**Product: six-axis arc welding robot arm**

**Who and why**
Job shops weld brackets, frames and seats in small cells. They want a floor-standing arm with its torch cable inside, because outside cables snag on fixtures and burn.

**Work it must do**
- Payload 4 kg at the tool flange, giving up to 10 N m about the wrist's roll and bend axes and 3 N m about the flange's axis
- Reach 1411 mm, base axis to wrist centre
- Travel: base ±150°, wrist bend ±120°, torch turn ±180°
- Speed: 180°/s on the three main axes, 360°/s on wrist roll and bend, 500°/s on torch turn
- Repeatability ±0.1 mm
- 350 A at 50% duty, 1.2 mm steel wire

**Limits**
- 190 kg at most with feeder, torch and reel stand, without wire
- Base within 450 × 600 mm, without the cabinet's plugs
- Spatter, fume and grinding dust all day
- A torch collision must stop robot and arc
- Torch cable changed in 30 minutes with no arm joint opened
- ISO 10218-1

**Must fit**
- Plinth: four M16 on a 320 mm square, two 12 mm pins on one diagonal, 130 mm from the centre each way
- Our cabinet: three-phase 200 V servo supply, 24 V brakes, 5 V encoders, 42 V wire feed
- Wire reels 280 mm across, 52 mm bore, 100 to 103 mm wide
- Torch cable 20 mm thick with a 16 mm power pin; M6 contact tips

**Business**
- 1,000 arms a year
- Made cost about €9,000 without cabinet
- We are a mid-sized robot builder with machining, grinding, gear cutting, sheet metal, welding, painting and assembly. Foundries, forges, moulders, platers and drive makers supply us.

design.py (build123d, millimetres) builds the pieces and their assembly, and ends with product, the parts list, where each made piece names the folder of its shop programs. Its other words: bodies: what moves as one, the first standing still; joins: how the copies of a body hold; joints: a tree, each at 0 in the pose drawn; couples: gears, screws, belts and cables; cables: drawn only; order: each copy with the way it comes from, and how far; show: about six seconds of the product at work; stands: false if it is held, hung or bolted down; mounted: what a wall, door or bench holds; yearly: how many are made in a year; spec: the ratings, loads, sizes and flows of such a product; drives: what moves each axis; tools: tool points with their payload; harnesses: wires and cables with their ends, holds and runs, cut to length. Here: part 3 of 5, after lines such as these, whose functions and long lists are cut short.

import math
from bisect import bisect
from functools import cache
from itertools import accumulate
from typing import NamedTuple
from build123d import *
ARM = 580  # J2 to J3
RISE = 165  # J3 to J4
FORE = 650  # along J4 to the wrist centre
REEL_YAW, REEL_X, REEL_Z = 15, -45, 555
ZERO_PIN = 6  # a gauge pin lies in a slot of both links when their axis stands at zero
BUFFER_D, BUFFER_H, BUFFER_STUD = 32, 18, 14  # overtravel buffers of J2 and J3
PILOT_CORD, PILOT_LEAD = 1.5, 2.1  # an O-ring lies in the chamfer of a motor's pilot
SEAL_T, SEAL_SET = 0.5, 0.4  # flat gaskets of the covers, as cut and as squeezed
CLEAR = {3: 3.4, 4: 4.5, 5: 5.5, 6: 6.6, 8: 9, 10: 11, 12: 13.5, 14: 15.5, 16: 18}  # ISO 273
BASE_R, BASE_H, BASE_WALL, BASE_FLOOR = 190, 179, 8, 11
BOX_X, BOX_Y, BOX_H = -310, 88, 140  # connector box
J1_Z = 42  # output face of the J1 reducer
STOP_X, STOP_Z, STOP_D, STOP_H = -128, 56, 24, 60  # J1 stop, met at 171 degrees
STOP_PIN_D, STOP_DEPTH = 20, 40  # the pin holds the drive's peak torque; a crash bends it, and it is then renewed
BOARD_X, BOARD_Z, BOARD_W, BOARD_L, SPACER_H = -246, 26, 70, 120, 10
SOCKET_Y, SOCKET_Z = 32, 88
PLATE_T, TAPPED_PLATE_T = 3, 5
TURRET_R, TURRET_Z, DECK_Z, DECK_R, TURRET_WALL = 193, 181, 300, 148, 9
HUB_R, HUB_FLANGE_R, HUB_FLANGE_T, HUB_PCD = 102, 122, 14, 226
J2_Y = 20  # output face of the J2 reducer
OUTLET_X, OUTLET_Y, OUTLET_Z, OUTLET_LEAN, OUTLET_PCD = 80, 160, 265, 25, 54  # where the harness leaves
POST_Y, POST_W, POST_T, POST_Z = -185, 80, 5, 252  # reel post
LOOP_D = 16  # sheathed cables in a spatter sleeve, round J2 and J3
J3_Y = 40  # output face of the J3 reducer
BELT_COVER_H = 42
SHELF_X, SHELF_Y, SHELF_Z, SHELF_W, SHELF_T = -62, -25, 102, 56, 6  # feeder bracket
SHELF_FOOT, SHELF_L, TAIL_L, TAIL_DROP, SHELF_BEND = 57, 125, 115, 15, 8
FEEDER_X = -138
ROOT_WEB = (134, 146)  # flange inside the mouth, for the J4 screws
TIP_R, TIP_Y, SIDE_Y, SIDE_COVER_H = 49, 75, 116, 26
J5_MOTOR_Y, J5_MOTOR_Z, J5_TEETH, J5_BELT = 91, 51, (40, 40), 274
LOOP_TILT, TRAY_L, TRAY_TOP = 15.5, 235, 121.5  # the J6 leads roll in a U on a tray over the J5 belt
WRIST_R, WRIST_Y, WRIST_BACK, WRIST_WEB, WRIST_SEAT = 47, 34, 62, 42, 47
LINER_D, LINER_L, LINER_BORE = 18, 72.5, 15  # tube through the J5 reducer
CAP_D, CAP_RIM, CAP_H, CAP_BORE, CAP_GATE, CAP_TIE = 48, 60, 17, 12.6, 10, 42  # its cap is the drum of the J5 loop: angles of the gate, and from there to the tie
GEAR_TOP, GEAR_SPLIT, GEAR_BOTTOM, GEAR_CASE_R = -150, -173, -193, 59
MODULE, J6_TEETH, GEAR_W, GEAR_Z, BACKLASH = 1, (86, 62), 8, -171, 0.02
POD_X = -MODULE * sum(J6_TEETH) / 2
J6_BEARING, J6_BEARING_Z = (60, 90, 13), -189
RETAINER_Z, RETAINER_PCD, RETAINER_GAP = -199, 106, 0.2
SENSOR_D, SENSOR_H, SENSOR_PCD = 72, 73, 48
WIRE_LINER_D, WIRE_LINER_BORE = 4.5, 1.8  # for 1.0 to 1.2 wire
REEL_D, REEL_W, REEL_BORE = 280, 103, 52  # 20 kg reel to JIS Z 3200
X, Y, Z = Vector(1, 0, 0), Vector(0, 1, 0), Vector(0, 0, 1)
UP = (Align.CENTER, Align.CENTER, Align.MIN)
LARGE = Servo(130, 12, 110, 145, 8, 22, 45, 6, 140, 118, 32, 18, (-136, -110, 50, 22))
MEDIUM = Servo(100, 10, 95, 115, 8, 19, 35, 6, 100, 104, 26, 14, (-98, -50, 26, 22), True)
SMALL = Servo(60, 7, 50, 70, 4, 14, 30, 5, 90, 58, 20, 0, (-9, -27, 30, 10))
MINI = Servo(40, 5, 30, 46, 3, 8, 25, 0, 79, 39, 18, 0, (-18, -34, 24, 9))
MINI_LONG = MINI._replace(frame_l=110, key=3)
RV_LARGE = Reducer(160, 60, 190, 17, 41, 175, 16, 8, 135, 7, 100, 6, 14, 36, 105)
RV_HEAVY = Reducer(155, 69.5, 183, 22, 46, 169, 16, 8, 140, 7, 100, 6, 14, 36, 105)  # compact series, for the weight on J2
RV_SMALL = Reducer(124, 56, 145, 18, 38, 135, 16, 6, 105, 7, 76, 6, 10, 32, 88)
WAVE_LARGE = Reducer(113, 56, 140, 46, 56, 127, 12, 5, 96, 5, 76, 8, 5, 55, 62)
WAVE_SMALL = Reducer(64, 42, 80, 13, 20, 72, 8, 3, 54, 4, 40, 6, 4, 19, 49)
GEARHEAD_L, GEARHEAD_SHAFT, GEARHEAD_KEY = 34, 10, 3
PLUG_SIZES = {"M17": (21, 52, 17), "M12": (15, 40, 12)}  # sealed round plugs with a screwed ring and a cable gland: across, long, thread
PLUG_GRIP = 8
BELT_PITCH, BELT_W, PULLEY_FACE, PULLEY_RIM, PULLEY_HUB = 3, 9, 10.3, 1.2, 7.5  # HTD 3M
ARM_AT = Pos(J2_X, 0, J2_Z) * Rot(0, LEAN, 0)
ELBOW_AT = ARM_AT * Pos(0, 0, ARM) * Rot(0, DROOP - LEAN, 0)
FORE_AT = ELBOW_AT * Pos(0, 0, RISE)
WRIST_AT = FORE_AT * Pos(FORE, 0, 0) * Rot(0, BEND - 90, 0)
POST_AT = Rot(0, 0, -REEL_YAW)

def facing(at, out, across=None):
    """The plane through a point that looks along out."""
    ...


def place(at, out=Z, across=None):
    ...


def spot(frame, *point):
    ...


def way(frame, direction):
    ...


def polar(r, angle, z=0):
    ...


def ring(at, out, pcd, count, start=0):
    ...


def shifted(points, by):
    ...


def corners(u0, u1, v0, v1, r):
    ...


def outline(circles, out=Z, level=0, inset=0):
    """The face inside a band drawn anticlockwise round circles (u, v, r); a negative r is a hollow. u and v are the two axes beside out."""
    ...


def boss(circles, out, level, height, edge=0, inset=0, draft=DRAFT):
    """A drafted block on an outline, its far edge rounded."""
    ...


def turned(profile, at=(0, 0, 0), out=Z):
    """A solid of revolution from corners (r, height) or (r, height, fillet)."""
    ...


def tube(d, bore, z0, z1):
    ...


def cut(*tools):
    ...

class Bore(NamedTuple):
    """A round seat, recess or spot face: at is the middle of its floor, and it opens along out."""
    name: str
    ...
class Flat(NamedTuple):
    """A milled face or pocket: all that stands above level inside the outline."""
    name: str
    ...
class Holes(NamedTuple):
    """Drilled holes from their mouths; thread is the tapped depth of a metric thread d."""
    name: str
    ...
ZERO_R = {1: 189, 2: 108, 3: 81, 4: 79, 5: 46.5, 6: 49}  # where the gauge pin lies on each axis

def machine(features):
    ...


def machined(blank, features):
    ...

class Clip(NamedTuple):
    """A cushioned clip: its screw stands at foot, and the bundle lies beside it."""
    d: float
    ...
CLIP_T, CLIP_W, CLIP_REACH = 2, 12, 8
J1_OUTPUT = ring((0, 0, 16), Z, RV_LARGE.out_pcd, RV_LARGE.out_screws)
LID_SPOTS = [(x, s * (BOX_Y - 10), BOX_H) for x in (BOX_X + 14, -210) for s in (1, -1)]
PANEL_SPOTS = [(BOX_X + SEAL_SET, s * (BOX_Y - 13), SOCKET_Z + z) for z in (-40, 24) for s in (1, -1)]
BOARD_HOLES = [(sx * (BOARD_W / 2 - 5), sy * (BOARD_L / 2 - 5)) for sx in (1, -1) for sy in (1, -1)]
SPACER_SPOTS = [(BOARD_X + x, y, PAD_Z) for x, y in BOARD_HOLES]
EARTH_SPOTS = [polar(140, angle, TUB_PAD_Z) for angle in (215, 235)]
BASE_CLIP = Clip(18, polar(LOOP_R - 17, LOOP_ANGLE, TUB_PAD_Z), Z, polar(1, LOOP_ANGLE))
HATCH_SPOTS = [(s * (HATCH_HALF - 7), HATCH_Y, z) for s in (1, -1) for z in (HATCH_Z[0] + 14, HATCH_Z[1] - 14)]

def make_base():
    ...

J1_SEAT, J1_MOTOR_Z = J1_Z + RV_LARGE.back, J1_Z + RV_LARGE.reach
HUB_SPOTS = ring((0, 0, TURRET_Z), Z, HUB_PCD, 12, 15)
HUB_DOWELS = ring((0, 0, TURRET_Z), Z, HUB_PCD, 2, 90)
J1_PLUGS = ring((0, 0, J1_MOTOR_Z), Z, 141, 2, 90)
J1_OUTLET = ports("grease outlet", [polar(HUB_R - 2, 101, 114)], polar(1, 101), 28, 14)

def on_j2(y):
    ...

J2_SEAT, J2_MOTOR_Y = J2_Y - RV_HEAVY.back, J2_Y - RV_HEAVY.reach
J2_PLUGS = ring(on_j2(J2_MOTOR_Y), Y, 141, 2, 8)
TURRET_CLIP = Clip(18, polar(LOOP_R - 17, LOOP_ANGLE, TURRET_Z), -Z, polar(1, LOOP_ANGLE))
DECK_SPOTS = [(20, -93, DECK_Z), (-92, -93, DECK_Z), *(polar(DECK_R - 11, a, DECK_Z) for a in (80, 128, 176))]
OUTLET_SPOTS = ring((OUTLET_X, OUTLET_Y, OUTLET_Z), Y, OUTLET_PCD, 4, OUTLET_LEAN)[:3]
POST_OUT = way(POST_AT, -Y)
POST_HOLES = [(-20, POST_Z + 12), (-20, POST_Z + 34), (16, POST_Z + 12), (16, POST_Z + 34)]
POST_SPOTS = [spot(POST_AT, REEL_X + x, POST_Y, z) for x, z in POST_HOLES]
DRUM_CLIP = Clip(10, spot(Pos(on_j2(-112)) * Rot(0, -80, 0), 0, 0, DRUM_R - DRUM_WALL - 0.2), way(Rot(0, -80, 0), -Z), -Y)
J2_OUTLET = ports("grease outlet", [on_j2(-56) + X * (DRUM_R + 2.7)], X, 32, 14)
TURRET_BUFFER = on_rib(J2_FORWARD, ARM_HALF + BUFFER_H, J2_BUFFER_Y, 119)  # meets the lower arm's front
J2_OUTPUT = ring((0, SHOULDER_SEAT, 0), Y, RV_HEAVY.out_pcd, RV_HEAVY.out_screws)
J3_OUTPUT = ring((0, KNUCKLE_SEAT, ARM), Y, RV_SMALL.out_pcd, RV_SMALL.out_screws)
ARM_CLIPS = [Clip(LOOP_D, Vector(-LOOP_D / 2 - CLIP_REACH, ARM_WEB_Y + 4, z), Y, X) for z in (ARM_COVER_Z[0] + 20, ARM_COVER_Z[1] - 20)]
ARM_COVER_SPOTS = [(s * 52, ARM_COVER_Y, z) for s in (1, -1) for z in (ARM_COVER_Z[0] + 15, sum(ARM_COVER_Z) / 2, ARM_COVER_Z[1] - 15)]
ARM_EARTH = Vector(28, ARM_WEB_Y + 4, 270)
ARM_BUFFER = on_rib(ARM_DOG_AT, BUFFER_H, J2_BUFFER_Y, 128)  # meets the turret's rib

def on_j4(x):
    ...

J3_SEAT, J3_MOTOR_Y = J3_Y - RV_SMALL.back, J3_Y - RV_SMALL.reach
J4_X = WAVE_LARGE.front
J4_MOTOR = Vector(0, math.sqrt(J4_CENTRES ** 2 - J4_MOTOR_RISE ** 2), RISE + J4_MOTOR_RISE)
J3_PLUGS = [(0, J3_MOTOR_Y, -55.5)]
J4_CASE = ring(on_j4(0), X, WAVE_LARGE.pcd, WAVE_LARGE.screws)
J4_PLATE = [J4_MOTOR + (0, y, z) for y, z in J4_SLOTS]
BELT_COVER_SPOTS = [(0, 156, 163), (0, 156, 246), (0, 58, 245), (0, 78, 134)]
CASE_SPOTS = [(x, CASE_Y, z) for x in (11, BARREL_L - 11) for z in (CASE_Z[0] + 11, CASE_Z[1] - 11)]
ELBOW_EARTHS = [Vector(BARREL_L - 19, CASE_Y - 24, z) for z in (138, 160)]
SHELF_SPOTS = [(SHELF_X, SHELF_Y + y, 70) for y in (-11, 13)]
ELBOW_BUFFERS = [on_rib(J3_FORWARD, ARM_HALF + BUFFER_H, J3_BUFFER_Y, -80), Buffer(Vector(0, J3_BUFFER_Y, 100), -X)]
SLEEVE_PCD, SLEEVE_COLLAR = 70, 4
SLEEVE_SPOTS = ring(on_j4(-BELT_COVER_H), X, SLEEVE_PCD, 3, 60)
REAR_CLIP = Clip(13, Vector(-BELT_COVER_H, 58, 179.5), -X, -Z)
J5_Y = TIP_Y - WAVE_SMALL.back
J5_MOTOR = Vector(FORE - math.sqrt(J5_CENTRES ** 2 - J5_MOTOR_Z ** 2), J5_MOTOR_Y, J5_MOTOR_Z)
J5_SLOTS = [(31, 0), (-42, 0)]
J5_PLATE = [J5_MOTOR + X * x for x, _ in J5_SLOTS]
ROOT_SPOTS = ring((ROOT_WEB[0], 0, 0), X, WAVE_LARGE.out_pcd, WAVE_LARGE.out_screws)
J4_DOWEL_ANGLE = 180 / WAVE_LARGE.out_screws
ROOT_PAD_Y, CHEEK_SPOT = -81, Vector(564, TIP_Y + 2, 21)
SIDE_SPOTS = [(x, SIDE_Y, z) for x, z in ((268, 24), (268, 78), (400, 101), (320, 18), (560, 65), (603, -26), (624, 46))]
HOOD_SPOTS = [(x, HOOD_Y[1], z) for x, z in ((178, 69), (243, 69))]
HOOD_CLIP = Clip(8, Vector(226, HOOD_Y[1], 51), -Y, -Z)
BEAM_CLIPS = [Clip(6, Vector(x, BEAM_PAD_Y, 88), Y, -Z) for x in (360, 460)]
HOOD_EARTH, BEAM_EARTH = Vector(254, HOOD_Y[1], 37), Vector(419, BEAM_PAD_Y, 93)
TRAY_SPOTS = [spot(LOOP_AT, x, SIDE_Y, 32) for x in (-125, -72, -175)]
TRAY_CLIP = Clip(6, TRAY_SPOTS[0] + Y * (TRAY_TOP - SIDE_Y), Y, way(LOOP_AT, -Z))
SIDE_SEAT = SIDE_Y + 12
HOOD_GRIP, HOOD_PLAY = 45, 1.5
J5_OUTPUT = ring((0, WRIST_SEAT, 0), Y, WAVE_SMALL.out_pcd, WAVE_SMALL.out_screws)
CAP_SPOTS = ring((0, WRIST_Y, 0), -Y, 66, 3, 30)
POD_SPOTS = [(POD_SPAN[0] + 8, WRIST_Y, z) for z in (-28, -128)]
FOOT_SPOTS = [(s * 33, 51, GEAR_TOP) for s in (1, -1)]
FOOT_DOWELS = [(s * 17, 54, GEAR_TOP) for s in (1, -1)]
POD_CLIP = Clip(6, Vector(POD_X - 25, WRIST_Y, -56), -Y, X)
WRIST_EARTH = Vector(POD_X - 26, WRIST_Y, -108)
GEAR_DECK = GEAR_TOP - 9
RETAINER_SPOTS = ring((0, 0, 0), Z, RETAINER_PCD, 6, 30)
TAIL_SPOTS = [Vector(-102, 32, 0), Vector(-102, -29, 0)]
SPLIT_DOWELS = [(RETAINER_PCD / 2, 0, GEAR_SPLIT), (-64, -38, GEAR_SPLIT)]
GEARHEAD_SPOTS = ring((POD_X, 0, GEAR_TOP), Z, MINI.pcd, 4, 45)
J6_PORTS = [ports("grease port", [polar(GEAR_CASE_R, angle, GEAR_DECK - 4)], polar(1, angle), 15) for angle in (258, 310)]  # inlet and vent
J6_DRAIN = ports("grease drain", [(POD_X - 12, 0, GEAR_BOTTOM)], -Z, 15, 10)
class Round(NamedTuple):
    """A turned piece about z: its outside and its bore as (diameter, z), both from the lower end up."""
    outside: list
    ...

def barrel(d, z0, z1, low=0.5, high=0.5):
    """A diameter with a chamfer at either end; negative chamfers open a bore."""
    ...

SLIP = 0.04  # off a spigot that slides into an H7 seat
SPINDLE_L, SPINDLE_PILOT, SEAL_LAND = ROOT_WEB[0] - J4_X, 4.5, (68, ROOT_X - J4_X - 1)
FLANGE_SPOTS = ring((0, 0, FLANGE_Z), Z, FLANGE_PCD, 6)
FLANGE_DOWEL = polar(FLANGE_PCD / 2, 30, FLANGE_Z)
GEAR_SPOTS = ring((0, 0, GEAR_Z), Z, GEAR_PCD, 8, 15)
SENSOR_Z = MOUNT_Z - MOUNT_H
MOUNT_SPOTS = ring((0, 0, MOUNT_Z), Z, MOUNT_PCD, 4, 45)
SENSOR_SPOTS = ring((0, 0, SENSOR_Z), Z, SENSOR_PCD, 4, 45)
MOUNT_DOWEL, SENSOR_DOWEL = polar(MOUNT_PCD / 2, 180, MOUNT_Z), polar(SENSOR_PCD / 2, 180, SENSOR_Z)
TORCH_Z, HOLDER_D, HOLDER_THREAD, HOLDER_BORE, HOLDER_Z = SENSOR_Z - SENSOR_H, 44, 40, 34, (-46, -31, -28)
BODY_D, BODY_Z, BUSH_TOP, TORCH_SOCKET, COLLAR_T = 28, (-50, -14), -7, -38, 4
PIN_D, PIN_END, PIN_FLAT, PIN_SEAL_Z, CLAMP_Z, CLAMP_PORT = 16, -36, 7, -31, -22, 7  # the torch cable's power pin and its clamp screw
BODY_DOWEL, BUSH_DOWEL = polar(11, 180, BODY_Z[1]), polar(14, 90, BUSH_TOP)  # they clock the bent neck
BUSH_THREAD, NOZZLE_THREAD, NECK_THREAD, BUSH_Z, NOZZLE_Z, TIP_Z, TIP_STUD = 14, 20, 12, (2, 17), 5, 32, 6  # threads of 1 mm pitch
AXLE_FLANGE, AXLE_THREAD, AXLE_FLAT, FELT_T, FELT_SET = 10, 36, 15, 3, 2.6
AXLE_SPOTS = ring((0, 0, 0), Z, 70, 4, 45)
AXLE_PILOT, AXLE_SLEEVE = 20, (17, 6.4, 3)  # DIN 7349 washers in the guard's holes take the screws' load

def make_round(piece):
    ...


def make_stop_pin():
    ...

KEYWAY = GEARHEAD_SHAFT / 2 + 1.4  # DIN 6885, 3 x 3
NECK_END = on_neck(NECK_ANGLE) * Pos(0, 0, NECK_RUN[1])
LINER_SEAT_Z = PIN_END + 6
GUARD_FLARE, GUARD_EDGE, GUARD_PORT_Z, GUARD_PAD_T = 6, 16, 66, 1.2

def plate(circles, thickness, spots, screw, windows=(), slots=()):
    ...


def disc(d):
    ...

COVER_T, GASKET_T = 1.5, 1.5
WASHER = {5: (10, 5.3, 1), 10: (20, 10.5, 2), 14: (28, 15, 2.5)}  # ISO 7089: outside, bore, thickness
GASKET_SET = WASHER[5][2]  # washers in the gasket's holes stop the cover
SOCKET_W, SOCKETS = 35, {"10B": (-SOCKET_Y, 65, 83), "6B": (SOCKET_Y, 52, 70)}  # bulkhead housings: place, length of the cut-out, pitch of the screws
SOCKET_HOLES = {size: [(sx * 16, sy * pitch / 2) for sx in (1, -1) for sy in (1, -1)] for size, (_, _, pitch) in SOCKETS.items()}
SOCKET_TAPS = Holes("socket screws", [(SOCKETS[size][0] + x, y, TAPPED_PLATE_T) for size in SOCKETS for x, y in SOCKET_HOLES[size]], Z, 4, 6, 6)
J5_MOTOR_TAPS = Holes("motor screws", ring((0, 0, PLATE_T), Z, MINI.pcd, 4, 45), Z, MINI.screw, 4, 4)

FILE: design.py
def make_j5_motor_plate():  # its slots set the belt's tension
    return machined(plate([(18, 0, 22), (-28, 0, 22)], PLATE_T, [(0, 0)], MINI.pilot + 0.3, slots=J5_SLOTS), [J5_MOTOR_TAPS])


TAIL_AT = Pos(SHELF_X - SHELF_T - SHELF_BEND - SHELF_L, SHELF_Y, SHELF_Z - SHELF_T - SHELF_BEND) * Rot(0, -TAIL_DROP, 0) * Pos(0, 0, SHELF_BEND + SHELF_T)
TAIL_HOLE = (14 - TAIL_L, -18)
TAIL_CLIP = Clip(20, spot(TAIL_AT, *TAIL_HOLE, 0), way(TAIL_AT, Z), Y)
TAIL_TAP = Holes("clip screw", [TAIL_CLIP.foot], TAIL_CLIP.out, 5, 7, 7)
SHELF_CLIP = Clip(10, Vector(-86, SHELF_Y - 19, SHELF_Z), Z, X)
SHELF_TAP = Holes("clip screw", [SHELF_CLIP.foot], Z, 5, 7, 7)
FEEDER_HOLES = [(sx * 25, SHELF_Y + sy * 15) for sx in (1, -1) for sy in (1, -1)]


def make_feeder_bracket():
    mid, r = SHELF_T / 2, SHELF_BEND + SHELF_T / 2
    knee, end = spot(TAIL_AT, r * math.tan(math.radians(TAIL_DROP / 2)), 0, -mid), spot(TAIL_AT, -TAIL_L, 0, -mid)
    with BuildPart() as bracket:
        with BuildLine(Plane.XZ.offset(-SHELF_Y)):
            FilletPolyline((SHELF_X - mid, SHELF_FOOT), (SHELF_X - mid, SHELF_Z - mid), (knee.X, knee.Z), (end.X, end.Z), radius=r)
        with BuildSketch(Plane((SHELF_X - mid, SHELF_Y, SHELF_FOOT))):
            Rectangle(SHELF_T, SHELF_W)
        sweep()
        machine([Holes("foot", SHELF_SPOTS, X, CLEAR[8], 7), TAIL_TAP, SHELF_TAP,
                 Holes("feeder", [(FEEDER_X + x, y, SHELF_Z) for x, y in FEEDER_HOLES], Z, CLEAR[6], 7)])
    return bracket.part


POST_BEND, POST_LIP, POST_TOP, FINGER_W, FINGER_H, FINGER_L = 6, 20, 44, 36, 158, 74  # from the reel's axis
POST_FOOT = POST_Z - REEL_Z
GUIDE_CLIP = Clip(16, Vector(0, FINGER_H + POST_BEND + POST_T, GUARD_PORT_Z - 16), Y, Z)
GUIDE_TAP = Holes("clip screw", [GUIDE_CLIP.foot], Y, 5, 6, 6)
POST_PILOT = Holes("axle pilot", [(0, 0, 0)], Z, AXLE_PILOT + 0.2, POST_T + 1)
LIP_HOLES = Holes("tie holes", [(POST_W / 2 + POST_BEND + POST_T, y, -POST_T - POST_BEND - POST_LIP / 2) for y in (-8, -30)], X, CLEAR[6], POST_T + 1)


def make_reel_post():
    with BuildPart() as post:
        with BuildSketch():
            with Locations((0, POST_FOOT)):
                Rectangle(POST_W, POST_TOP - POST_FOOT, align=(Align.CENTER, Align.MIN))
            Rectangle(FINGER_W, FINGER_H, align=(Align.CENTER, Align.MIN))
        extrude(amount=-POST_T)
        side, top = post.faces().sort_by(Axis.X)[-1], post.faces().sort_by(Axis.Y)[-1]
        for face, axis, leg in ((side, Axis((POST_W / 2, 0, -POST_T - POST_BEND), Y), POST_LIP), (top, Axis((0, FINGER_H, POST_BEND), X), FINGER_L)):
            revolve(face, axis, 90)
            extrude(face.rotate(axis, 90), amount=leg)
        machine([Holes("turret", [(x, z - REEL_Z, 0) for x, z in POST_HOLES], Z, CLEAR[8], 6), Holes("axle", AXLE_SPOTS, Z, CLEAR[6], 6), GUIDE_TAP, POST_PILOT, LIP_HOLES])
    return post.part


def make_brake_washer():
    return plate(disc(78), FELT_T, [(0, 0)], AXLE_THREAD + 1)


def make_brake_plate():
    """Its flat lies on the axle's, so that the reel can't turn the nut"""
    with BuildSketch() as eye:
        Circle(AXLE_THREAD / 2 + 0.3)
        split(bisect_by=facing((AXLE_FLAT + 0.4, 0, 0), -X))
        fillet(eye.vertices().filter_by(lambda v: v.X > 0), 1)
    with BuildPart() as brake_plate:
        extrude(disc(78) - eye.sketch, amount=PLATE_T)
    return brake_plate.part


CELL_Y = 39


def make_board():
    return plate(corners(-BOARD_W / 2, BOARD_W / 2, -BOARD_L / 2, BOARD_L / 2, 3), 1.6, BOARD_HOLES, 3.2,
                 [Pos(s * 23.5, CELL_Y - s * 6) * disc(2.6) for s in (1, -1)])  # pegs of the cell's holder


# ================================================================ bought servomotors
def octagon(square, across, z0, z1, edge=0):
    """A square with its corners cut back to that size across them."""
    with BuildPart(mode=Mode.PRIVATE) as prism:
        with BuildSketch(Plane.XY.offset(z0)) as shape:
            Rectangle(square, square)
            Rectangle(across, across, rotation=45, mode=Mode.INTERSECT)
            fillet(shape.vertices(), square / 16)
        extrude(amount=z1 - z0)
        if edge:
            fillet(prism.faces().sort_by(Axis.Z)[0].edges(), edge)
    return prism.part


def sockets(m):
    """The mouths of a motor's power and encoder sockets, and the way out of them."""
    back, mouth, width, height = m.sockets
    if m.sideways:
        return [Vector(m.square / 2 + height / 2, width / 2, back + share * (mouth - back)) for share in (0.25, 0.75)], Y
    return [Vector(m.square / 2 + height / 2, s * width / 4, mouth) for s in (1, -1)], Z if mouth > back else -Z


def round_sockets(m):
    """The threaded sockets of the large motors."""
    mouths, out = sockets(m)
    return [(mouth, out, d) for mouth, (_, _, d) in zip(mouths, PLUG_SIZES.values()) if m.square >= 100]


@cache
def make_stator(m):
    back, mouth, width, height = m.sockets
    with BuildPart() as stator:
        add(octagon(m.square, m.pcd + 2.2 * m.screw, -m.flange, 0))
        add(octagon(m.square - 1, m.pcd - 2 * m.screw, -m.frame_l, -m.flange))
        if m is LARGE:
            with BuildSketch(Plane.XY.offset(-m.flange - 8)):  # flutes along the frame
                with PolarLocations((m.square - 1) / 2, 4):
                    with GridLocations(0, 12, 1, 4):
                        Circle(3)
            extrude(amount=m.flange + 16 - m.frame_l, mode=Mode.SUBTRACT)
        add(Round(barrel(m.pilot - 0.02, 0, 2.5 if m.square < 100 else 5, 0, 0.3), []).blank())
        with Locations((m.square / 2 + height / 2 - 1, 0, (back + mouth) / 2)):  # terminal box
            Box(height + 2, width, abs(mouth - back))
        for mouth, out, d in round_sockets(m):
            add(place(mouth, out) * tube(d, 0, 0, PLUG_GRIP))
        gap, brake = 0.46 * m.square, -0.7 * m.frame_l
        cut(Round([(0.72 * m.square, -m.frame_l), (0.72 * m.square, brake), (m.shaft + 0.06, brake), (m.shaft + 0.06, brake + 8),
                   (gap, brake + 8), (gap, -m.flange - 3), (m.shaft + 0.06, -m.flange - 3), (m.shaft + 0.06, 5)], []).blank())
        with PolarLocations(m.pcd / 2, 4, 45):
            Hole(CLEAR[m.screw] / 2, m.flange)
    return stator.part


@cache
def make_rotor(m):
    with BuildPart() as rotor:
        add(Round(barrel(m.shaft - 0.01, -m.frame_l - 8, m.shaft_l), []).blank())
        add(tube(0.45 * m.square, 0, -0.7 * m.frame_l + 8.2, -m.flange - 3.2))  # magnets
        add(tube(0.55 * m.square, 0, -0.7 * m.frame_l - 7, -0.7 * m.frame_l - 4))  # brake disc
        if m.key:
            with Locations((m.shaft / 2 - 0.5, 0, 12)):  # DIN 6885 key
                Box(m.key, m.key, m.shaft_l - 14, align=UP)
        else:
            with Locations((m.shaft - 0.5, 0, 5)):  # flat for the gearhead's hub
                Box(m.shaft, m.shaft, m.shaft_l, align=UP, mode=Mode.SUBTRACT)
        if m.square >= 100:
            with Locations((0, 0, m.shaft_l)):  # for the input gear's screw
                Hole(3, 16)
    return rotor.part


@cache
def make_brake(m):
    with BuildPart() as brake:
        add(tube(0.72 * m.square, m.shaft + 1, -m.frame_l, -0.7 * m.frame_l))
        cut(tube(0.55 * m.square + 1, 0, -0.7 * m.frame_l - 7.2, -0.7 * m.frame_l - 3.8))
    return brake.part


@cache
def make_encoder(m):
    end = -m.frame_l - m.cap_l
    with BuildPart() as encoder:
        add(octagon(m.cap, m.pcd - 2 * m.screw, end, -m.frame_l, m.cap / 20))
        if m.nub_l:
            add(turned([(0, end - m.nub_l), (0.15 * m.cap, end - m.nub_l, 4), (0.19 * m.cap, end), (0, end)]))
            for p in ring((0, 0, end + 5), Z, m.pcd - 2 * m.screw - 12, 4, 45):  # the cap's sunk screws
                cut(*Bore("recess", p, -Z, 14, 5).cutters())
                add(place(p, -Z) * make_screw("Screw M4x8"))
        cut(tube(0.8 * m.cap, m.shaft + 10, end + 3, -m.frame_l), tube(m.shaft + 0.2, 0, -m.frame_l - 9, -m.frame_l))
        add(tube(0.7 * m.cap, 0, -m.frame_l - 12, -m.frame_l - 10.4))  # its board
    return encoder.part


# ================================================================ bought reducers, bearings, belts and seals
CORD = 3  # O-rings


def seal_rings(r):
    """Middle diameter and height of the O-rings on a cycloidal reducer's pilot and output face."""
    return (r.body - 1.8, -r.back - 8), (r.bore + 14, -0.9)


@cache
def make_reducer_case(r):
    cycloidal = r.reach > 80
    with BuildPart() as case:
        add(Round(barrel(r.body - 0.02, -r.length, -r.proud, 0.8 * (r.length > r.back)), []).blank())
        add(tube(r.flange, 0, -r.back, -r.front))
        with Locations((0, 0, -r.front)):
            with PolarLocations(r.pcd / 2, r.screws):
                Hole(CLEAR[r.screw] / 2, r.back - r.front)
        cut(reducer_core(r, 0.05), tube(r.bore + 6.1, 0, -r.length, 0))
        if cycloidal:
            (d, z), _ = seal_rings(r)
            cut(tube(r.body + 1, d - CORD, z - 2, z + 2))
    return case.part


def reducer_core(r, play):
    """The output, with the race of its main bearing."""
    depth = r.length if r.reach > 80 else 0.5 * r.length
    d, race = r.output - 0.02 + 2 * play, -r.proud - 4
    return Round([(d, -depth - play), (d, race - 6 - play), (d + 5, race - 6 - play), (d + 5, race + play), (d, race + play), (d, -0.5), (d - 1, 0)], []).blank()


@cache
def make_reducer_output(r):
    with BuildPart() as output:
        add(reducer_core(r, 0))
        with PolarLocations(r.out_pcd / 2, r.out_screws):
            Hole(r.out_screw / 2, 1.3 * r.out_screw + 5)
        if r.reach > 80:
            _, (d, z) = seal_rings(r)
            cut(tube(d + 4, d - 4, z - CORD / 2, 0), tube(r.bore, 0, -r.length, 0))
            with PolarLocations(r.out_pcd / 2, 1, 30):
                Hole(5, 12)
        else:
            Hole(r.bore / 2 + 3.05)
            with PolarLocations(r.out_pcd / 2, 1, 180 / r.out_screws):
                Hole(2, 6)
    return output.part


INPUT_GEAR_END = -12


@cache
def make_input_gear(r, m):
    with BuildPart() as gear:
        add(Round(barrel(r.bore - 2, 8 - r.reach, -46) + barrel(16, -46, -26, 0, 0) + barrel(r.bore - 0.2, -26, INPUT_GEAR_END),
                  barrel(m.shaft, 8 - r.reach, m.shaft_l - r.reach, -0.5, 0) + barrel(CLEAR[6], m.shaft_l - r.reach, INPUT_GEAR_END, 0, 0)).blank())
        with Locations((m.shaft / 2 - 0.2, 0, -r.reach)):
            Box(m.key, m.key, m.shaft_l, align=UP, mode=Mode.SUBTRACT)
    return gear.part

def make_wave_generator(r):
    with BuildPart() as shaft:
        add(Round(barrel(r.bore + 14, -r.reach, -r.length - 0.3, high=0) + barrel(r.bore + 6, -r.length - 0.3, -1, 0), barrel(r.bore, -r.reach, -1, 0, 0)).blank())
        machine([Holes("pulley screws", input_spots(r), -Z, 3, 5)])
    return shaft.part


def input_spots(r):
    return ring((0, 0, -r.reach), Z, r.bore + 7, 6)


GEARHEAD_END = GEAR_TOP - GEAR_Z - 0.3


def make_gearhead():
    with BuildPart() as case:
        add(octagon(MINI.square, MINI.pcd + 7, -GEARHEAD_L, 0))
        add(Round(barrel(MINI.pilot - 0.02, 0, 6, 0), []).blank())
        cut(Round([(MINI.pilot, -GEARHEAD_L), (MINI.pilot, 3 - GEARHEAD_L), (24.1, 3 - GEARHEAD_L), (24.1, 0.1), (14.1, 0.1), (14.1, 6)], []).blank())
        machine([Holes("screws", ring((0, 0, z), Z, MINI.pcd, 4, 45), out, 3, 9) for z, out in ((0, Z), (-GEARHEAD_L, -Z))])
    return case.part


def make_gearhead_output():
    shoulder = GEAR_TOP - GEAR_Z - GEAR_W
    with BuildPart() as shaft:
        add(Round(barrel(24, -7, 0, 0, 0) + barrel(14, 0, shoulder, 0, 0) + barrel(GEARHEAD_SHAFT - 0.01, shoulder, GEARHEAD_END, 0, 0.3), []).blank())
        with Locations((KEYWAY - 0.2 - GEARHEAD_KEY / 2, 0, shoulder)):
            Box(GEARHEAD_KEY, GEARHEAD_KEY - 0.02, GEAR_W - 1, align=UP)
        with Locations((0, 0, GEARHEAD_END)):
            Hole(2, 10)
    return shaft.part


def make_gearhead_input():
    with BuildPart() as hub:
        add(tube(24, MINI.shaft, 6 - GEARHEAD_L, -7.5))
        with Locations((MINI.shaft / 2 + 0.5, 0, 6 - GEARHEAD_L)):
            Box(2, 5, GEARHEAD_L - 13.5, align=UP)
    return hub.part


PULLEY_W = PULLEY_FACE + 2 * PULLEY_RIM
BELT_LAND, BELT_BACK = 0.38, 0.8
PULLEY_PILOT, PULLEY_GRIP = 3, 7.5  # an input pulley is centred on its shaft's end, and its screws are sunk
HUB_WALL, HUB_SLIT = 9, 0.8


def clamp_seat(bore):
    """Where the head of the screw across a motor pulley's slit hub bears."""
    return Vector(-bore / 2 - 3.5, 3.5, -(PULLEY_HUB + HUB_SLIT) / 2)


def make_pulley(teeth, bore, key=0):
    """A motor's pulley is keyed, and clamped on its shaft. Grooves and the belt's teeth are left out"""
    d, hub, seat = teeth * BELT_PITCH / math.pi - 2 * BELT_LAND, bore + 2 * HUB_WALL, clamp_seat(bore)
    rims = barrel(d + 4, 0, PULLEY_RIM, 0, 0) + barrel(d, PULLEY_RIM, PULLEY_W - PULLEY_RIM, 0, 0) + barrel(d + 4, PULLEY_W - PULLEY_RIM, PULLEY_W, 0, 0)
    with BuildPart() as pulley:
        add(Round(barrel(hub, -PULLEY_HUB, 0, high=0) + rims if key else rims[:-1] + [(d + 4, PULLEY_W + PULLEY_PILOT)], []).blank())
        Hole(bore / 2)
        if key:
            with Locations((bore / 2 - 0.2, 0, -PULLEY_HUB)):  # DIN 6885 keyway
                Box(key, key, PULLEY_HUB + PULLEY_W, align=UP, mode=Mode.SUBTRACT)
            for width, height in ((HUB_SLIT, PULLEY_HUB), (hub, HUB_SLIT)):  # slits along and across the hub
                Box(hub / 2, width, height, align=(Align.MAX, Align.CENTER, Align.MAX), mode=Mode.SUBTRACT)
            machine([Bore("head", seat, Y, 5.8, hub), Bore("shank", seat - Y * seat.Y, Y, CLEAR[3], seat.Y), Holes("thread", [seat], Y, 3, hub)])
        else:
            with PolarLocations(bore / 2 + 3.5, 6):
                Hole(CLEAR[3] / 2)
                Hole(2.9, PULLEY_W - PULLEY_GRIP)
            machine([Bore("pilot", (0, 0, PULLEY_W), Z, bore + 14.02, PULLEY_PILOT, 0.3)])
    return pulley.part


def make_belt(teeth, centres):
    wheels = [(x, 0, n * BELT_PITCH / (2 * math.pi)) for x, n in zip((0, centres), teeth)]
    with BuildPart() as belt:
        with BuildSketch():
            add(outline(wheels, inset=-BELT_BACK))
            add(outline(wheels, inset=BELT_LAND), mode=Mode.SUBTRACT)
        extrude(amount=BELT_W / 2, both=True)
    return belt.part


def make_roller_ring(inner):
    bore, d, w = J6_BEARING
    mid = (bore + d) / 2 + (-0.06 if inner else 0.06)
    race = [(mid + (-2 if inner else 2), 0), (mid, 3), (mid + 6, w / 2), (mid, w - 3), (mid + (-2 if inner else 2), w)]
    return make_round(Round(race, barrel(bore, 0, w, -0.5, -0.5)) if inner else Round(barrel(d, 0, w), race))


def make_lip_seal(shaft, d, w):
    r, lip = d / 2, shaft / 2
    with BuildPart() as seal:
        add(turned([(lip + 0.6, 0), (r, 0), (r, w), (r - 1.5, w), (r - 1.5, 1.5), (lip + 2, 1.5), (lip + 2, w - 1), (lip, w - 1.5), (lip, w - 2.5)]))
    return seal.part


def make_o_ring(d, z, cord=CORD):
    with BuildPart() as o_ring:
        with Locations((0, 0, z)):
            Torus(d / 2, cord / 2)
    return o_ring.part


def make_pilot_ring(pilot):
    inset = PILOT_LEAD * (1 - math.sqrt(0.5))
    return make_o_ring(pilot + 2 * inset, inset, PILOT_CORD)


# ================================================================ bought fasteners and fittings
CAP_HEAD = {3: (5.5, 2.5), 4: (7, 3), 5: (8.5, 4), 6: (10, 5), 8: (13, 6), 10: (16, 8), 12: (18, 10), 14: (21, 12)}  # ISO 4762: head, key
BUTTON_HEAD = {3: (5.7, 2), 4: (7.6, 2.5), 5: (9.5, 3)}  # ISO 7380


@cache
def make_screw(name):
    d, length = (int(v) for v in name.split(" M")[1].split("x"))
    if name.startswith("Button"):
        head, key = BUTTON_HEAD[d]
        top = [(d, 0), (head, 0), (head, 0.08 * d), (0.85 * head, 0.3 * d), (1.3 * key, 0.55 * d)]
    elif name.startswith(("Set", "Taper")):
        key, top = d / 2, [(d, 0)]
    else:
        head, key = CAP_HEAD[d]
        top = [(d, 0), *barrel(head, 0, d, 0, 0.08 * d)]
    with BuildPart() as screw:
        add(Round([(d - 0.8, -length), (d, 0.4 - length), *top], []).blank())
        with BuildSketch(Plane.XY.offset(top[-1][1])):
            RegularPolygon(key / 2, 6, major_radius=False)
        extrude(amount=-0.6 * key, mode=Mode.SUBTRACT)
    return screw.part


@cache
def make_pin(d, length):
    return make_round(Round(barrel(d, 0, length, 0.4, 0.4), []))


@cache
def make_ring(d, bore, height):
    return make_round(Round(barrel(d, 0, height, 0, 0), barrel(bore, 0, height, 0, 0)))


@cache
def make_hexagon(flats, bore, height, stud=0):
    with BuildPart() as nut:
        with BuildSketch():
            RegularPolygon(flats / 2, 6, major_radius=False)
        extrude(amount=height)
        cut(tube(bore, 0, 3 if stud else 0, height))
        if stud:
            add(tube(bore, 0, -stud, 0))
    return nut.part


@cache
def make_grease_nipple():
    with BuildPart() as nipple:  # DIN 71412 A
        add(Round([(8, -6), (8, 0), (4.5, 4), (4.5, 6), (6.5, 8), (4, 10.5)], []).blank())
        with BuildSketch():
            RegularPolygon(5, 6, major_radius=False)
        extrude(amount=3)
    return nipple.part


@cache
def make_buffer():
    return make_round(Round(barrel(8, -BUFFER_STUD, 0, high=0) + barrel(BUFFER_D, 0, BUFFER_H, 0, 2), []))


@cache
def make_clip(d):
    reach = d / 2 + CLIP_REACH
    with BuildPart() as clip:
        with BuildSketch(Plane.XZ):
            with Locations((-6, 0)):
                Rectangle(reach + 6, CLIP_T, align=(Align.MIN, Align.MIN))
            with Locations((reach, d / 2 + CLIP_T)):
                Circle(d / 2 + CLIP_T)
                Circle(d / 2, mode=Mode.SUBTRACT)
        extrude(amount=CLIP_W / 2, both=True)
        Hole(CLEAR[5] / 2)
    return clip.part


def make_slot_grommet(width, depth, wall, bore, centre):
    """A split block that slides down a slot in a wall, with a lip on either side; x runs into the slot."""
    with BuildPart() as grommet:
        Box(depth, width + 0.4, wall, align=(Align.MIN, Align.CENTER, Align.CENTER))
        with Locations(*[(0, 0, s * (wall / 2 + 1)) for s in (1, -1)]):
            Box(depth + 2, width + 4, 2, align=(Align.MIN, Align.CENTER, Align.CENTER))
        with Locations((centre, 0, 0)):
            Hole(bore / 2)
    return grommet.part


def make_grommet(d, bore, wall, lip=3):
    return make_round(Round(barrel(d + 2 * lip, -3, 0, 1.5, 0) + barrel(d + 0.6, 0, wall, 0, 1), barrel(bore, -3, wall, -1, -1) if bore else []))


ELBOW_BEND, ELBOW_NECK, CONDUIT_D = 32, 18, 30


def make_conduit_elbow():
    with BuildPart() as fitting:
        add(tube(OUTLET_PCD + 11, CONDUIT_D, 0, 6))
        with PolarLocations(OUTLET_PCD / 2, 3, OUTLET_LEAN + 90, 270):
            Hole(CLEAR[5] / 2)
        with BuildSketch(Plane.XY.offset(6)):
            Circle(CONDUIT_D / 2 + 5)
            Circle(CONDUIT_D / 2, mode=Mode.SUBTRACT)
        turn = Axis(polar(ELBOW_BEND, OUTLET_LEAN, 6), polar(1, OUTLET_LEAN + 90))
        revolve(axis=turn, revolution_arc=90)
        gland = [(CONDUIT_D / 2, 0), (CONDUIT_D / 2 + 6, 0), (CONDUIT_D / 2 + 6, ELBOW_NECK, 6), (LOOP_D / 2, ELBOW_NECK), (LOOP_D / 2, 5)]
        add(turned(gland, polar(ELBOW_BEND, OUTLET_LEAN, 6 + ELBOW_BEND), polar(1, OUTLET_LEAN)))
    return fitting.part


@cache
def make_socket(size):
    w, (_, h, pitch) = SOCKET_W, SOCKETS[size]
    with BuildPart() as housing:
        add(plate(corners(-21.5, 21.5, -pitch / 2 - 5, pitch / 2 + 5, 4), 3, SOCKET_HOLES[size], CLEAR[4]))
        add(boss(corners(-21.5, 21.5, 5 - pitch / 2, pitch / 2 - 5, 5), Z, 3, 26, draft=0))
        add(boss(corners(0.5 - w / 2, w / 2 - 0.5, 0.5 - h / 2, h / 2 - 0.5, 2), -Z, 0, 14, draft=0))
        cut(boss(corners(-17, 17, 1 - h / 2, h / 2 - 1, 2), Z, 16, 13, draft=0))
        for side in (X, -X):  # pins for the hood's lever
            add(turned([(0, 21), (3, 21), (3, 27), (0, 27)], (0, 0, 18), side))
    return housing.part


@cache
def make_plug(size):
    d, length, ring_thread = PLUG_SIZES[size]
    return make_round(Round(barrel(d, 0, 14) + barrel(d - 2, 14, length - 12, 0, 0) + barrel(d - 1, length - 12, length, 0, 2.5), [],
                            [Holes("ring", [(0, 0, 0)], -Z, ring_thread, PLUG_GRIP + 1)]))


# ================================================================ bought welding gear
FEEDER_SOCKET = Vector(6, -4, 109)
WIRE_Z, ROLL_R, FEEDER_HALF, FEEDER_MOTOR = RISE - SHELF_Z, 20, 44, (-6, -24, 119)


def make_feeder():
    with BuildPart() as feeder:
        add(boss(corners(-FEEDER_HALF, FEEDER_HALF, -50, 18, 6), Z, 0, 14, draft=0))  # insulating foot
        add(boss(corners(-FEEDER_HALF, FEEDER_HALF, 12, 118, 12), -Y, -8, 40, 6))  # gear case
        for side, d in ((X, 34), (-X, 16)):  # torch socket and wire inlet
            with Locations(side * (FEEDER_HALF - 8) + (0, 2, 14)):
                Box(14, 30, WIRE_Z + 6, align=UP)
            add(turned([(0, 30), (d / 2, 30), (d / 2, FEEDER_HALF + 8), (0, FEEDER_HALF + 8)], (0, 0, WIRE_Z), side))
        add(turned([(0, -9), (6, -9), (6, -5), (15, -5), (15, 5), (0, 5)], (0, 0, WIRE_Z + 15.5), Y))  # pressure roll
        with Locations((0, 9, WIRE_Z + 24)):  # pressure arm
            Box(2 * FEEDER_HALF - 4, 8, 20)
        add(turned([(0, 0), (4, 0), (4, 24), (9, 24), (11, 60, 3), (0, 60)], (34, 12, WIRE_Z + 30)))  # its knob
        add(turned([(0, -4), (15, -4), (15, 0), (31, 3), (31, 12), (30, 12), (30, 84), (31, 84), (31, 98), (27, 104), (0, 104)], FEEDER_MOTOR))
        with Locations((-FEEDER_HALF - 10, -30, 92)):  # gas valve
            Box(24, 26, 34)
        add(turned([(0, -14), (10, -14), (10, 0), (8.5, 0), (8.5, PLUG_GRIP), (0, PLUG_GRIP)], FEEDER_SOCKET, Y))
        cut(turned([(0, -30), (5.03, -30), (5.03, 0), (0, 0)], (0, 0, WIRE_Z - ROLL_R - 0.5), Y))
        machine([Holes("screws", [(x, y, 0) for x, y in FEEDER_HOLES], -Z, 6, 12)])
    return feeder.part


def make_feed_roll():
    return make_round(Round(barrel(10, -29, -6, 0, 0) + barrel(2 * ROLL_R, -6, 0, high=0.6) + barrel(2 * ROLL_R, 0, 6, 0.6)[1:] + barrel(16, 6, 12, 0), []))


SENSOR_SEAT, BELLOWS_TOP = -38, -46


def make_shock_sensor():
    return make_round(Round(
        [(58, BELLOWS_TOP), (SENSOR_D, SENSOR_SEAT), (SENSOR_D, 0), (38 - SLIP, 0), (38 - SLIP, 2)],
        barrel(44, BELLOWS_TOP, SENSOR_SEAT, 0, 0) + barrel(62, SENSOR_SEAT, -12, 0, 0) + barrel(32, -12, 2, 0, -1),
        [Holes("screws", shifted(SENSOR_SPOTS, -Z * SENSOR_Z), Z, 4, 10), Holes("dowel", [SENSOR_DOWEL - Z * SENSOR_Z], Z, 4, 6)]))


def make_sensor_nose():
    """The sensor's moving part: its plate tips off a keyed seat against the spring and breaks the contact."""
    (end, run_out, shoulder), seat = HOLDER_Z, SENSOR_H + SENSOR_SEAT
    return make_round(Round(
        barrel(HOLDER_THREAD, end, run_out, 1, 0) + barrel(HOLDER_THREAD - 2, run_out, shoulder, 0, 0) + barrel(HOLDER_D, shoulder, 0, 1, 0)
        + barrel(30, 0, seat, 0, 0) + barrel(56, seat, seat + 5),
        barrel(HOLDER_BORE, end, BUSH_TOP, -0.5, 0) + [(23, BUSH_TOP), (23, 4), (27, seat + 5)],
        [Holes("dowel", [BUSH_DOWEL], -Z, 3, 5.5), Holes("clamp port", [(HOLDER_D / 2, 0, CLAMP_Z)], X, CLAMP_PORT, 7)]))


def make_sensor_bellows():
    folds = [(HOLDER_D, -SENSOR_H), (50, -70), (50, -66), (42, -63), (54, -58), (44, -54), (58, -49), (58, BELLOWS_TOP)]
    return make_round(Round(folds, [(d - 5, z) for d, z in folds]))


PIN_TOP, PIN_GAS_R, PIN_CORD = 8, 4.2, 1.5


def make_power_pin():
    """The torch cable's end: the wire passes through its middle, and the gas by three holes beside it"""
    d, groove = PIN_D - SLIP, (PIN_SEAL_Z - 1.05, PIN_SEAL_Z + 1.05)
    return make_round(Round(
        barrel(d, PIN_END, groove[0], 1, 0) + barrel(PIN_D - 1.6 * PIN_CORD, *groove, 0, 0) + barrel(d, groove[1], PIN_TOP, 0, 0),
        barrel(WIRE_LINER_D + 0.1, PIN_END, LINER_SEAT_Z, -0.5, 0) + [(1.6, LINER_SEAT_Z), (1.6, -6), (2.6, -2)] + barrel(5, -2, PIN_TOP, 0, 0),
        [Flat("clamp flat", corners(-9, 9, CLAMP_Z - 3.5, CLAMP_Z + 3.5, 1), X, PIN_FLAT, 2),
         Holes("gas ways", ring((0, 0, PIN_TOP), Z, 2 * PIN_GAS_R, 3, 60), Z, 2.4, PIN_TOP - PIN_END)]))


def make_pin_boot():
    return make_round(Round(barrel(21, BUSH_TOP + 0.5, PIN_TOP), barrel(PIN_D - SLIP, BUSH_TOP + 0.5, PIN_TOP, 0, 0)))


def make_contact_tip():
    return make_round(Round(barrel(6, -TIP_STUD, 0, high=0) + [(8, 0), (8, 17), (4.5, 24)], [(3, -TIP_STUD), (1.3, 2 - TIP_STUD), (1.3, 24)]))


def make_coupling():
    return make_round(Round([(10, -30), (16, -18), (16, 18), (12, 22), (12, 36)], barrel(4, -30, 36, 0, 0)))


REEL_CORE, REEL_CHEEK, REEL_RIBS, PACK_D = 150, 6, 36, 190


def make_reel():
    with BuildPart() as reel:
        add(Round(barrel(REEL_D, 0, REEL_CHEEK, 1, 1) + barrel(REEL_CORE, REEL_CHEEK, REEL_W - REEL_CHEEK, 0, 0) + barrel(REEL_D, REEL_W - REEL_CHEEK, REEL_W, 1, 1),
                  barrel(REEL_BORE, 0, REEL_W, 0, 0)).blank())
        with BuildSketch(Plane.XY.offset(REEL_CHEEK)):  # hollows between the hub's ribs
            Circle(REEL_CORE / 2 - 5)
            Circle(41, mode=Mode.SUBTRACT)
            with PolarLocations(0, 4, angular_range=180):
                Rectangle(REEL_CORE, 4, mode=Mode.SUBTRACT)
        extrude(amount=REEL_W, mode=Mode.SUBTRACT)
        with BuildSketch(Plane.XY.offset(REEL_W)):  # fields between the cheek's ribs
            Circle(REEL_D / 2 - 5)
            Circle(REEL_CORE / 2 + 4, mode=Mode.SUBTRACT)
            with PolarLocations(0, REEL_RIBS // 2, angular_range=180):
                Rectangle(REEL_D, 3, mode=Mode.SUBTRACT)
        extrude(amount=-REEL_CHEEK / 2, mode=Mode.SUBTRACT)
    return reel.part


# ================================================================ where the units lie
HERE = Location()
J1_AT = place((0, 0, J1_Z), -Z)
J2_AT = place(on_j2(J2_Y), Y)
J2_OUT_AT = ARM_AT * place((0, J2_Y, 0), Y)
J3_AT = ELBOW_AT * place((0, J3_Y, 0), Y) * Rot(0, 0, 11.25)
J3_OUT_AT = ARM_AT * place((0, J3_Y, ARM), Y)
J4_AT = FORE_AT * place((J4_X, 0, 0), X)
J5_AT = FORE_AT * place((FORE, J5_Y, 0), -Y)
J5_OUT_AT = WRIST_AT * place((0, J5_Y, 0), -Y)
DOWELS_AT = [*(at * Pos(polar(r.out_pcd / 2, 30)) for at, r in ((J1_AT, RV_LARGE), (J2_OUT_AT, RV_HEAVY), (J3_OUT_AT, RV_SMALL))), *map(Pos, HUB_DOWELS)]
SMALL_DOWELS_AT = [*(WRIST_AT * Pos(p) for p in (*FOOT_DOWELS, *SPLIT_DOWELS, FLANGE_DOWEL, MOUNT_DOWEL, SENSOR_DOWEL)),
                   *(J4_AT * Pos(polar(WAVE_LARGE.out_pcd / 2, J4_DOWEL_ANGLE, z)) for z in (0, SPINDLE_L)),
                   J5_OUT_AT * Pos(polar(WAVE_SMALL.out_pcd / 2, 180 / WAVE_SMALL.out_screws))]
BUFFERS_AT = [TURRET_BUFFER.at, ARM_AT * ARM_BUFFER.at, *(ELBOW_AT * buffer.at for buffer in ELBOW_BUFFERS)]
GUIDE_AT = FORE_AT * place((-BELT_COVER_H - SLEEVE_COLLAR, 0, 0), X)
GEARHEAD_AT = WRIST_AT * place((POD_X, 0, GEAR_TOP), -Z)
CAP_AT = WRIST_AT * place((0, WRIST_SEAT + LINER_L, 0), Y) * Rot(0, 0, CAP_GATE)
MESH = 180 / J6_TEETH[1]
M1_AT = place((0, 0, J1_MOTOR_Z), -Z, -X)
M2_AT = place(on_j2(J2_MOTOR_Y), Y, Z)
M3_AT = ELBOW_AT * place((0, J3_MOTOR_Y, 0), Y, -X)
M4_AT = ELBOW_AT * place(J4_MOTOR, -X, Y)
M5_AT = FORE_AT * place(J5_MOTOR, Y, -X)
M6_AT = WRIST_AT * place((POD_X, 0, GEAR_TOP + GEARHEAD_L), -Z, Y)
J4_PULLEY_AT = J4_AT * Pos(0, 0, -WAVE_LARGE.reach - PULLEY_W)
J5_PULLEY_AT = J5_AT * Pos(0, 0, -WAVE_SMALL.reach - PULLEY_W)
M4_PULLEY_AT = M4_AT * Pos(0, 0, WAVE_LARGE.reach - J4_X)
M5_PULLEY_AT = M5_AT * Pos(0, 0, J5_Y + WAVE_SMALL.reach - J5_MOTOR_Y)
J4_BELT_AT = ELBOW_AT * place(on_j4(J4_X - WAVE_LARGE.reach - PULLEY_W / 2), X, J4_MOTOR - on_j4(0))
J5_BELT_AT = FORE_AT * place((FORE, J5_Y + WAVE_SMALL.reach + PULLEY_W / 2, 0), Y, J5_MOTOR - Vector(FORE, J5_MOTOR_Y, 0))
PANEL_AT = place((BOX_X, 0, SOCKET_Z), -X, -Y)
POWER_SOCKET_AT, SIGNAL_SOCKET_AT = (PANEL_AT * Pos(s * SOCKET_Y, 0, TAPPED_PLATE_T) for s in (-1, 1))
CONDUIT_ELBOW_AT = place((OUTLET_X, OUTLET_Y, OUTLET_Z), Y, Z)
REEL_AT = POST_AT * place((REEL_X, POST_Y - POST_T, REEL_Z), -Y)
AXLE_AT = REEL_AT * Pos(0, 0, AXLE_SLEEVE[2])
COUPLING_AT = REEL_AT * place(GUIDE_CLIP.foot + (0, 8 + CLIP_T, 8 + CLIP_REACH), X)
FEEDER_AT = ELBOW_AT * Pos(FEEDER_X, 0, SHELF_Z)
ROLL_AT = FEEDER_AT * place((0, 0, WIRE_Z - ROLL_R - 0.5), Y)
TORCH_AT = WRIST_AT * Pos(0, 0, TORCH_Z)
NECK_AT = TORCH_AT * Pos(0, 0, TORCH_SOCKET)
NOZZLE_AT = NECK_AT * NECK_END
PLUGS = {  # end of the harness: size, body, place
    **{f"{kind}{axis}": (size, on, frame * place(mouth, sockets(m)[1]))
       for axis, on, frame, m in ((1, "turret", M1_AT, LARGE), (2, "turret", M2_AT, LARGE), (3, "elbow", M3_AT, MEDIUM))
       for kind, size, mouth in zip("ME", PLUG_SIZES, sockets(m)[0])},
    "feeder": ("M17", "elbow", FEEDER_AT * place(FEEDER_SOCKET, Y)),
}
CLIPS = {  # body, frame, clip
    "base": ("base", HERE, BASE_CLIP), "turret": ("turret", HERE, TURRET_CLIP), "guide": ("turret", REEL_AT, GUIDE_CLIP),
    "arm low": ("lower arm", ARM_AT, ARM_CLIPS[0]), "arm high": ("lower arm", ARM_AT, ARM_CLIPS[1]),
    "rear": ("elbow", ELBOW_AT, REAR_CLIP), "tail": ("elbow", ELBOW_AT, TAIL_CLIP),
    "hood": ("forearm", FORE_AT, HOOD_CLIP), "arch": ("forearm", FORE_AT, BEAM_CLIPS[0]), "beam": ("forearm", FORE_AT, BEAM_CLIPS[1]), "tray": ("forearm", FORE_AT, TRAY_CLIP),
    "pod": ("wrist", WRIST_AT, POD_CLIP), "drum": ("turret", HERE, DRUM_CLIP), "shelf": ("elbow", ELBOW_AT, SHELF_CLIP),
}
EARTHS = {  # body, frame, pad, its outward way, and the way its wire leaves; each lug has a screw of its own, as the reducers' bearings are no earth path
    "base earth": ("base", HERE, EARTH_SPOTS[0], Z, polar(1, 140)), "base bond": ("base", HERE, EARTH_SPOTS[1], Z, polar(1, 170)),
    "arm earth": ("lower arm", ARM_AT, ARM_EARTH, Y, -Z),
    "elbow earth": ("elbow", ELBOW_AT, ELBOW_EARTHS[0], Y, -X), "elbow bond": ("elbow", ELBOW_AT, ELBOW_EARTHS[1], Y, -X),
    "forearm earth": ("forearm", FORE_AT, HOOD_EARTH, -Y, Z), "forearm bond": ("forearm", FORE_AT, BEAM_EARTH, Y, X - Z / 3),
    "wrist earth": ("wrist", WRIST_AT, WRIST_EARTH, -Y, Z),
}


def seats(frame, spots, out, grip=0):
    return [frame * Plane(Vector(p) + out * grip, z_dir=out).location for p in spots]


def motor_seats(frame, m):
    return seats(frame, ring((0, 0, 0), Z, m.pcd, 4, 45), -Z, m.flange)


def case_seats(frame, r):
    return seats(frame, ring((0, 0, -r.front), Z, r.pcd, r.screws), Z)


# Reducer screws are of class 12.9. Screws are set with thread locker, but for the earth screws, and the reel axle's, which have a dry nylon patch as the guard bears no solvent.
SCREWS = {  # joint: screw, body, seats
    "J1 output": ("Screw M14x45", "base", seats(HERE, J1_OUTPUT, -Z)),
    "hatch": ("Button screw M4x10", "base", seats(HERE, HATCH_SPOTS, Y, SEAL_SET + PLATE_T)),
    "board": ("Screw M3x6", "base", seats(HERE, SPACER_SPOTS, Z, SPACER_H + 1.6)),
    "connector plate": ("Screw M5x12", "base", seats(HERE, PANEL_SPOTS, -X, SEAL_SET + TAPPED_PLATE_T)),
    "sockets": ("Screw M4x8", "base", seats(PANEL_AT, SOCKET_TAPS.spots, Z, 3)),
    "battery lid": ("Button screw M4x10", "base", seats(HERE, LID_SPOTS, Z, SEAL_SET + PLATE_T)),
    "J1 case": ("Screw M8x40", "turret", case_seats(J1_AT, RV_LARGE)),
    "J1 motor": ("Screw M8x25", "turret", motor_seats(M1_AT, LARGE)),
    "J1 gear": ("Screw M6x60", "J1 rotor", seats(J1_AT, [(0, 0, INPUT_GEAR_END)], Z)),
    "J1 plugs": ("Taper plug M8x8", "turret", seats(HERE, J1_PLUGS, Z, -1)),
    "J1 outlet": ("Taper plug M8x8", "turret", seats(HERE, J1_OUTLET.spots, J1_OUTLET.out)),
    "hub": ("Screw M8x30", "turret", seats(HERE, HUB_SPOTS, -Z, HUB_FLANGE_T)),
    "J1 cover": ("Screw M5x14", "turret", seats(HERE, DECK_SPOTS, Z, GASKET_SET + 5)),
    "conduit elbow": ("Screw M5x16", "turret", seats(HERE, OUTLET_SPOTS, Y, 6)),
    "reel post": ("Screw M8x20", "turret", seats(HERE, POST_SPOTS, POST_OUT, POST_T)),
    "reel axle": ("Screw M6x16", "turret", seats(REEL_AT, AXLE_SPOTS, -Z, POST_T)),
    "J2 case": ("Screw M8x40", "turret", case_seats(J2_AT, RV_HEAVY)),
    "J2 motor": ("Screw M8x25", "turret", motor_seats(M2_AT, LARGE)),
    "J2 gear": ("Screw M6x60", "J2 rotor", seats(J2_AT, [(0, 0, INPUT_GEAR_END)], Z)),
    "J2 plugs": ("Taper plug M8x8", "turret", seats(HERE, J2_PLUGS, -Y, -1)),
    "J2 outlet": ("Taper plug M8x8", "turret", seats(HERE, J2_OUTLET.spots, J2_OUTLET.out)),
    "J2 output": ("Screw M14x45", "lower arm", seats(ARM_AT, J2_OUTPUT, Y, WASHER[14][2])),
    "J3 output": ("Screw M10x35", "lower arm", seats(ARM_AT, J3_OUTPUT, Y, WASHER[10][2])),
    "arm cover": ("Button screw M4x10", "lower arm", seats(ARM_AT, ARM_COVER_SPOTS, Y, COVER_T)),
    "J3 case": ("Screw M6x30", "elbow", case_seats(J3_AT, RV_SMALL)),
    "J3 motor": ("Screw M8x25", "elbow", motor_seats(M3_AT, MEDIUM)),
    "J3 gear": ("Screw M6x55", "J3 rotor", seats(J3_AT, [(0, 0, INPUT_GEAR_END)], Z)),
    "J3 plugs": ("Taper plug M8x8", "elbow", seats(ELBOW_AT, J3_PLUGS, -Y, -1)),
    "J4 case": ("Screw M5x20", "elbow", seats(ELBOW_AT, J4_CASE, -X, WAVE_LARGE.back - WAVE_LARGE.front)),
    "J4 motor": ("Screw M4x12", "elbow", motor_seats(M4_AT, SMALL)),
    "J4 plate": ("Screw M4x12", "elbow", seats(ELBOW_AT, J4_PLATE, -X, TAPPED_PLATE_T)),
    "J4 pulley": ("Screw M3x12", "J4 input", seats(J4_AT, input_spots(WAVE_LARGE), -Z, PULLEY_GRIP)),
    "J4 hub clamp": ("Screw M3x12", "J4 rotor", seats(M4_PULLEY_AT, [clamp_seat(SMALL.shaft)], Y)),
    "belt cover": ("Screw M4x35", "elbow", seats(ELBOW_AT, BELT_COVER_SPOTS, -X, 27)),
    "sleeve": ("Screw M4x14", "elbow", seats(ELBOW_AT, SLEEVE_SPOTS, -X, 2 * SLEEVE_COLLAR)),
    "elbow lid": ("Button screw M4x10", "elbow", seats(ELBOW_AT, CASE_SPOTS, Y, SEAL_SET + PLATE_T)),
    "feeder bracket": ("Screw M8x20", "elbow", seats(ELBOW_AT, SHELF_SPOTS, -X, SHELF_T)),
    "feeder": ("Screw M6x16", "elbow", seats(FEEDER_AT, [(x, y, 0) for x, y in FEEDER_HOLES], -Z, SHELF_T)),
    "J4 output": ("Screw M5x110", "forearm", seats(FORE_AT, ROOT_SPOTS, X, ROOT_WEB[1] - ROOT_WEB[0])),
    "belt port": ("Taper plug M8x8", "forearm", seats(FORE_AT, [CHEEK_SPOT], -Y)),
    "J5 case": ("Screw M3x14", "forearm", case_seats(J5_AT, WAVE_SMALL)),
    "J5 motor": ("Screw M3x8", "forearm", motor_seats(M5_AT, MINI)),
    "J5 plate": ("Screw M4x10", "forearm", seats(FORE_AT, J5_PLATE, Y, PLATE_T)),
    "J5 pulley": ("Screw M3x12", "J5 input", seats(J5_AT, input_spots(WAVE_SMALL), -Z, PULLEY_GRIP)),
    "J5 hub clamp": ("Screw M3x12", "J5 rotor", seats(M5_PULLEY_AT, [clamp_seat(MINI_LONG.shaft)], Y)),
    "tray": ("Screw M5x16", "forearm", seats(FORE_AT, TRAY_SPOTS[1:], Y, TRAY_TOP - SIDE_Y)),
    "side cover": ("Screw M4x20", "forearm", seats(FORE_AT, SIDE_SPOTS, Y, SEAL_SET + SIDE_SEAT - SIDE_Y)),

    "hood": ("Screw M5x55", "forearm", seats(FORE_AT, HOOD_SPOTS, -Y, SEAL_SET + HOOD_GRIP)),
    "J5 output": ("Screw M4x16", "wrist", seats(WRIST_AT, J5_OUTPUT, -Y)),
    "hub cap": ("Button screw M3x8", "wrist", seats(WRIST_AT, CAP_SPOTS, -Y, SEAL_SET + COVER_T)),
    "pod": ("Button screw M4x16", "wrist", seats(WRIST_AT, POD_SPOTS, Y, WRIST_WEB - WRIST_Y)),
    "wrist foot": ("Screw M6x30", "wrist", seats(WRIST_AT, FOOT_SPOTS, -Z, 16)),
    "gearhead": ("Screw M3x16", "wrist", seats(WRIST_AT, GEARHEAD_SPOTS, -Z, GEAR_TOP - GEAR_DECK)),
    "J6 motor": ("Screw M3x12", "wrist", motor_seats(M6_AT, MINI)),
    "bearing housing": ("Screw M4x30", "wrist", seats(WRIST_AT, TAIL_SPOTS, -Z, -GEAR_BOTTOM)),
    "retainer": ("Screw M4x35", "wrist", seats(WRIST_AT, RETAINER_SPOTS, -Z, -RETAINER_Z)),
    **{f"J6 {name}": ("Taper plug M8x8", "wrist", seats(WRIST_AT, port.spots, port.out)) for name, port in zip(("inlet", "vent", "drain"), (*J6_PORTS, J6_DRAIN))},
    "pinion": ("Screw M4x10", "J6 pinion", seats(WRIST_AT, [(POD_X, 0, GEAR_Z)], -Z, 1)),
    "ring gear": ("Screw M3x16", "flange", seats(WRIST_AT, GEAR_SPOTS, Z, GEAR_W)),
    "insulator": ("Screw M4x12", "flange", seats(WRIST_AT, FLANGE_SPOTS, -Z, 6)),
    "torch mount": ("Screw M5x16", "flange", seats(WRIST_AT, MOUNT_SPOTS, -Z, 6)),
    "shock sensor": ("Screw M4x16", "flange", seats(WRIST_AT, SENSOR_SPOTS, Z, 8)),
    "pin clamp": ("Set screw M6x6", "flange", seats(TORCH_AT, [(PIN_FLAT, 0, CLAMP_Z)], X, 6)),
    **{f"{name} clip": ("Screw M5x16" if clip is TRAY_CLIP else "Screw M5x8", on, [frame * clip.at * Pos(0, 0, CLIP_T)]) for name, (on, frame, clip) in CLIPS.items()},
    **{name: ("Screw M5x8", on, seats(frame, [pad], out, 1)) for name, (on, frame, pad, out, _) in EARTHS.items()},
}


def screws(kind):
    return [seat * make_screw(kind) for name, _, spots in SCREWS.values() if name == kind for seat in spots]


def clips(d):
    return [frame * clip.at * make_clip(d) for _, frame, clip in CLIPS.values() if clip.d == d]


def plugs(size):
    return [at * make_plug(size) for kind, _, at in PLUGS.values() if kind == size]


if __name__ == "__main__":
    assembly = Compound(children=[
        HERE * make_base(),  # Base-1
        Pos(STOP_X, 0, STOP_Z) * make_stop_pin(),  # Stop pin-1
        Pos(STOP_X, 0, STOP_Z) * make_ring(STOP_D, STOP_PIN_D - 0.5, STOP_H),  # Stop pad-1
        *[at * make_buffer() for at in BUFFERS_AT],  # Buffer
        Pos(0, 0, BASE_H) * make_ring(2 * ZERO_R[1] - ZERO_PIN, 2 * (BASE_R - BASE_WALL), TURRET_Z - BASE_H),  # J1 dust seal-1
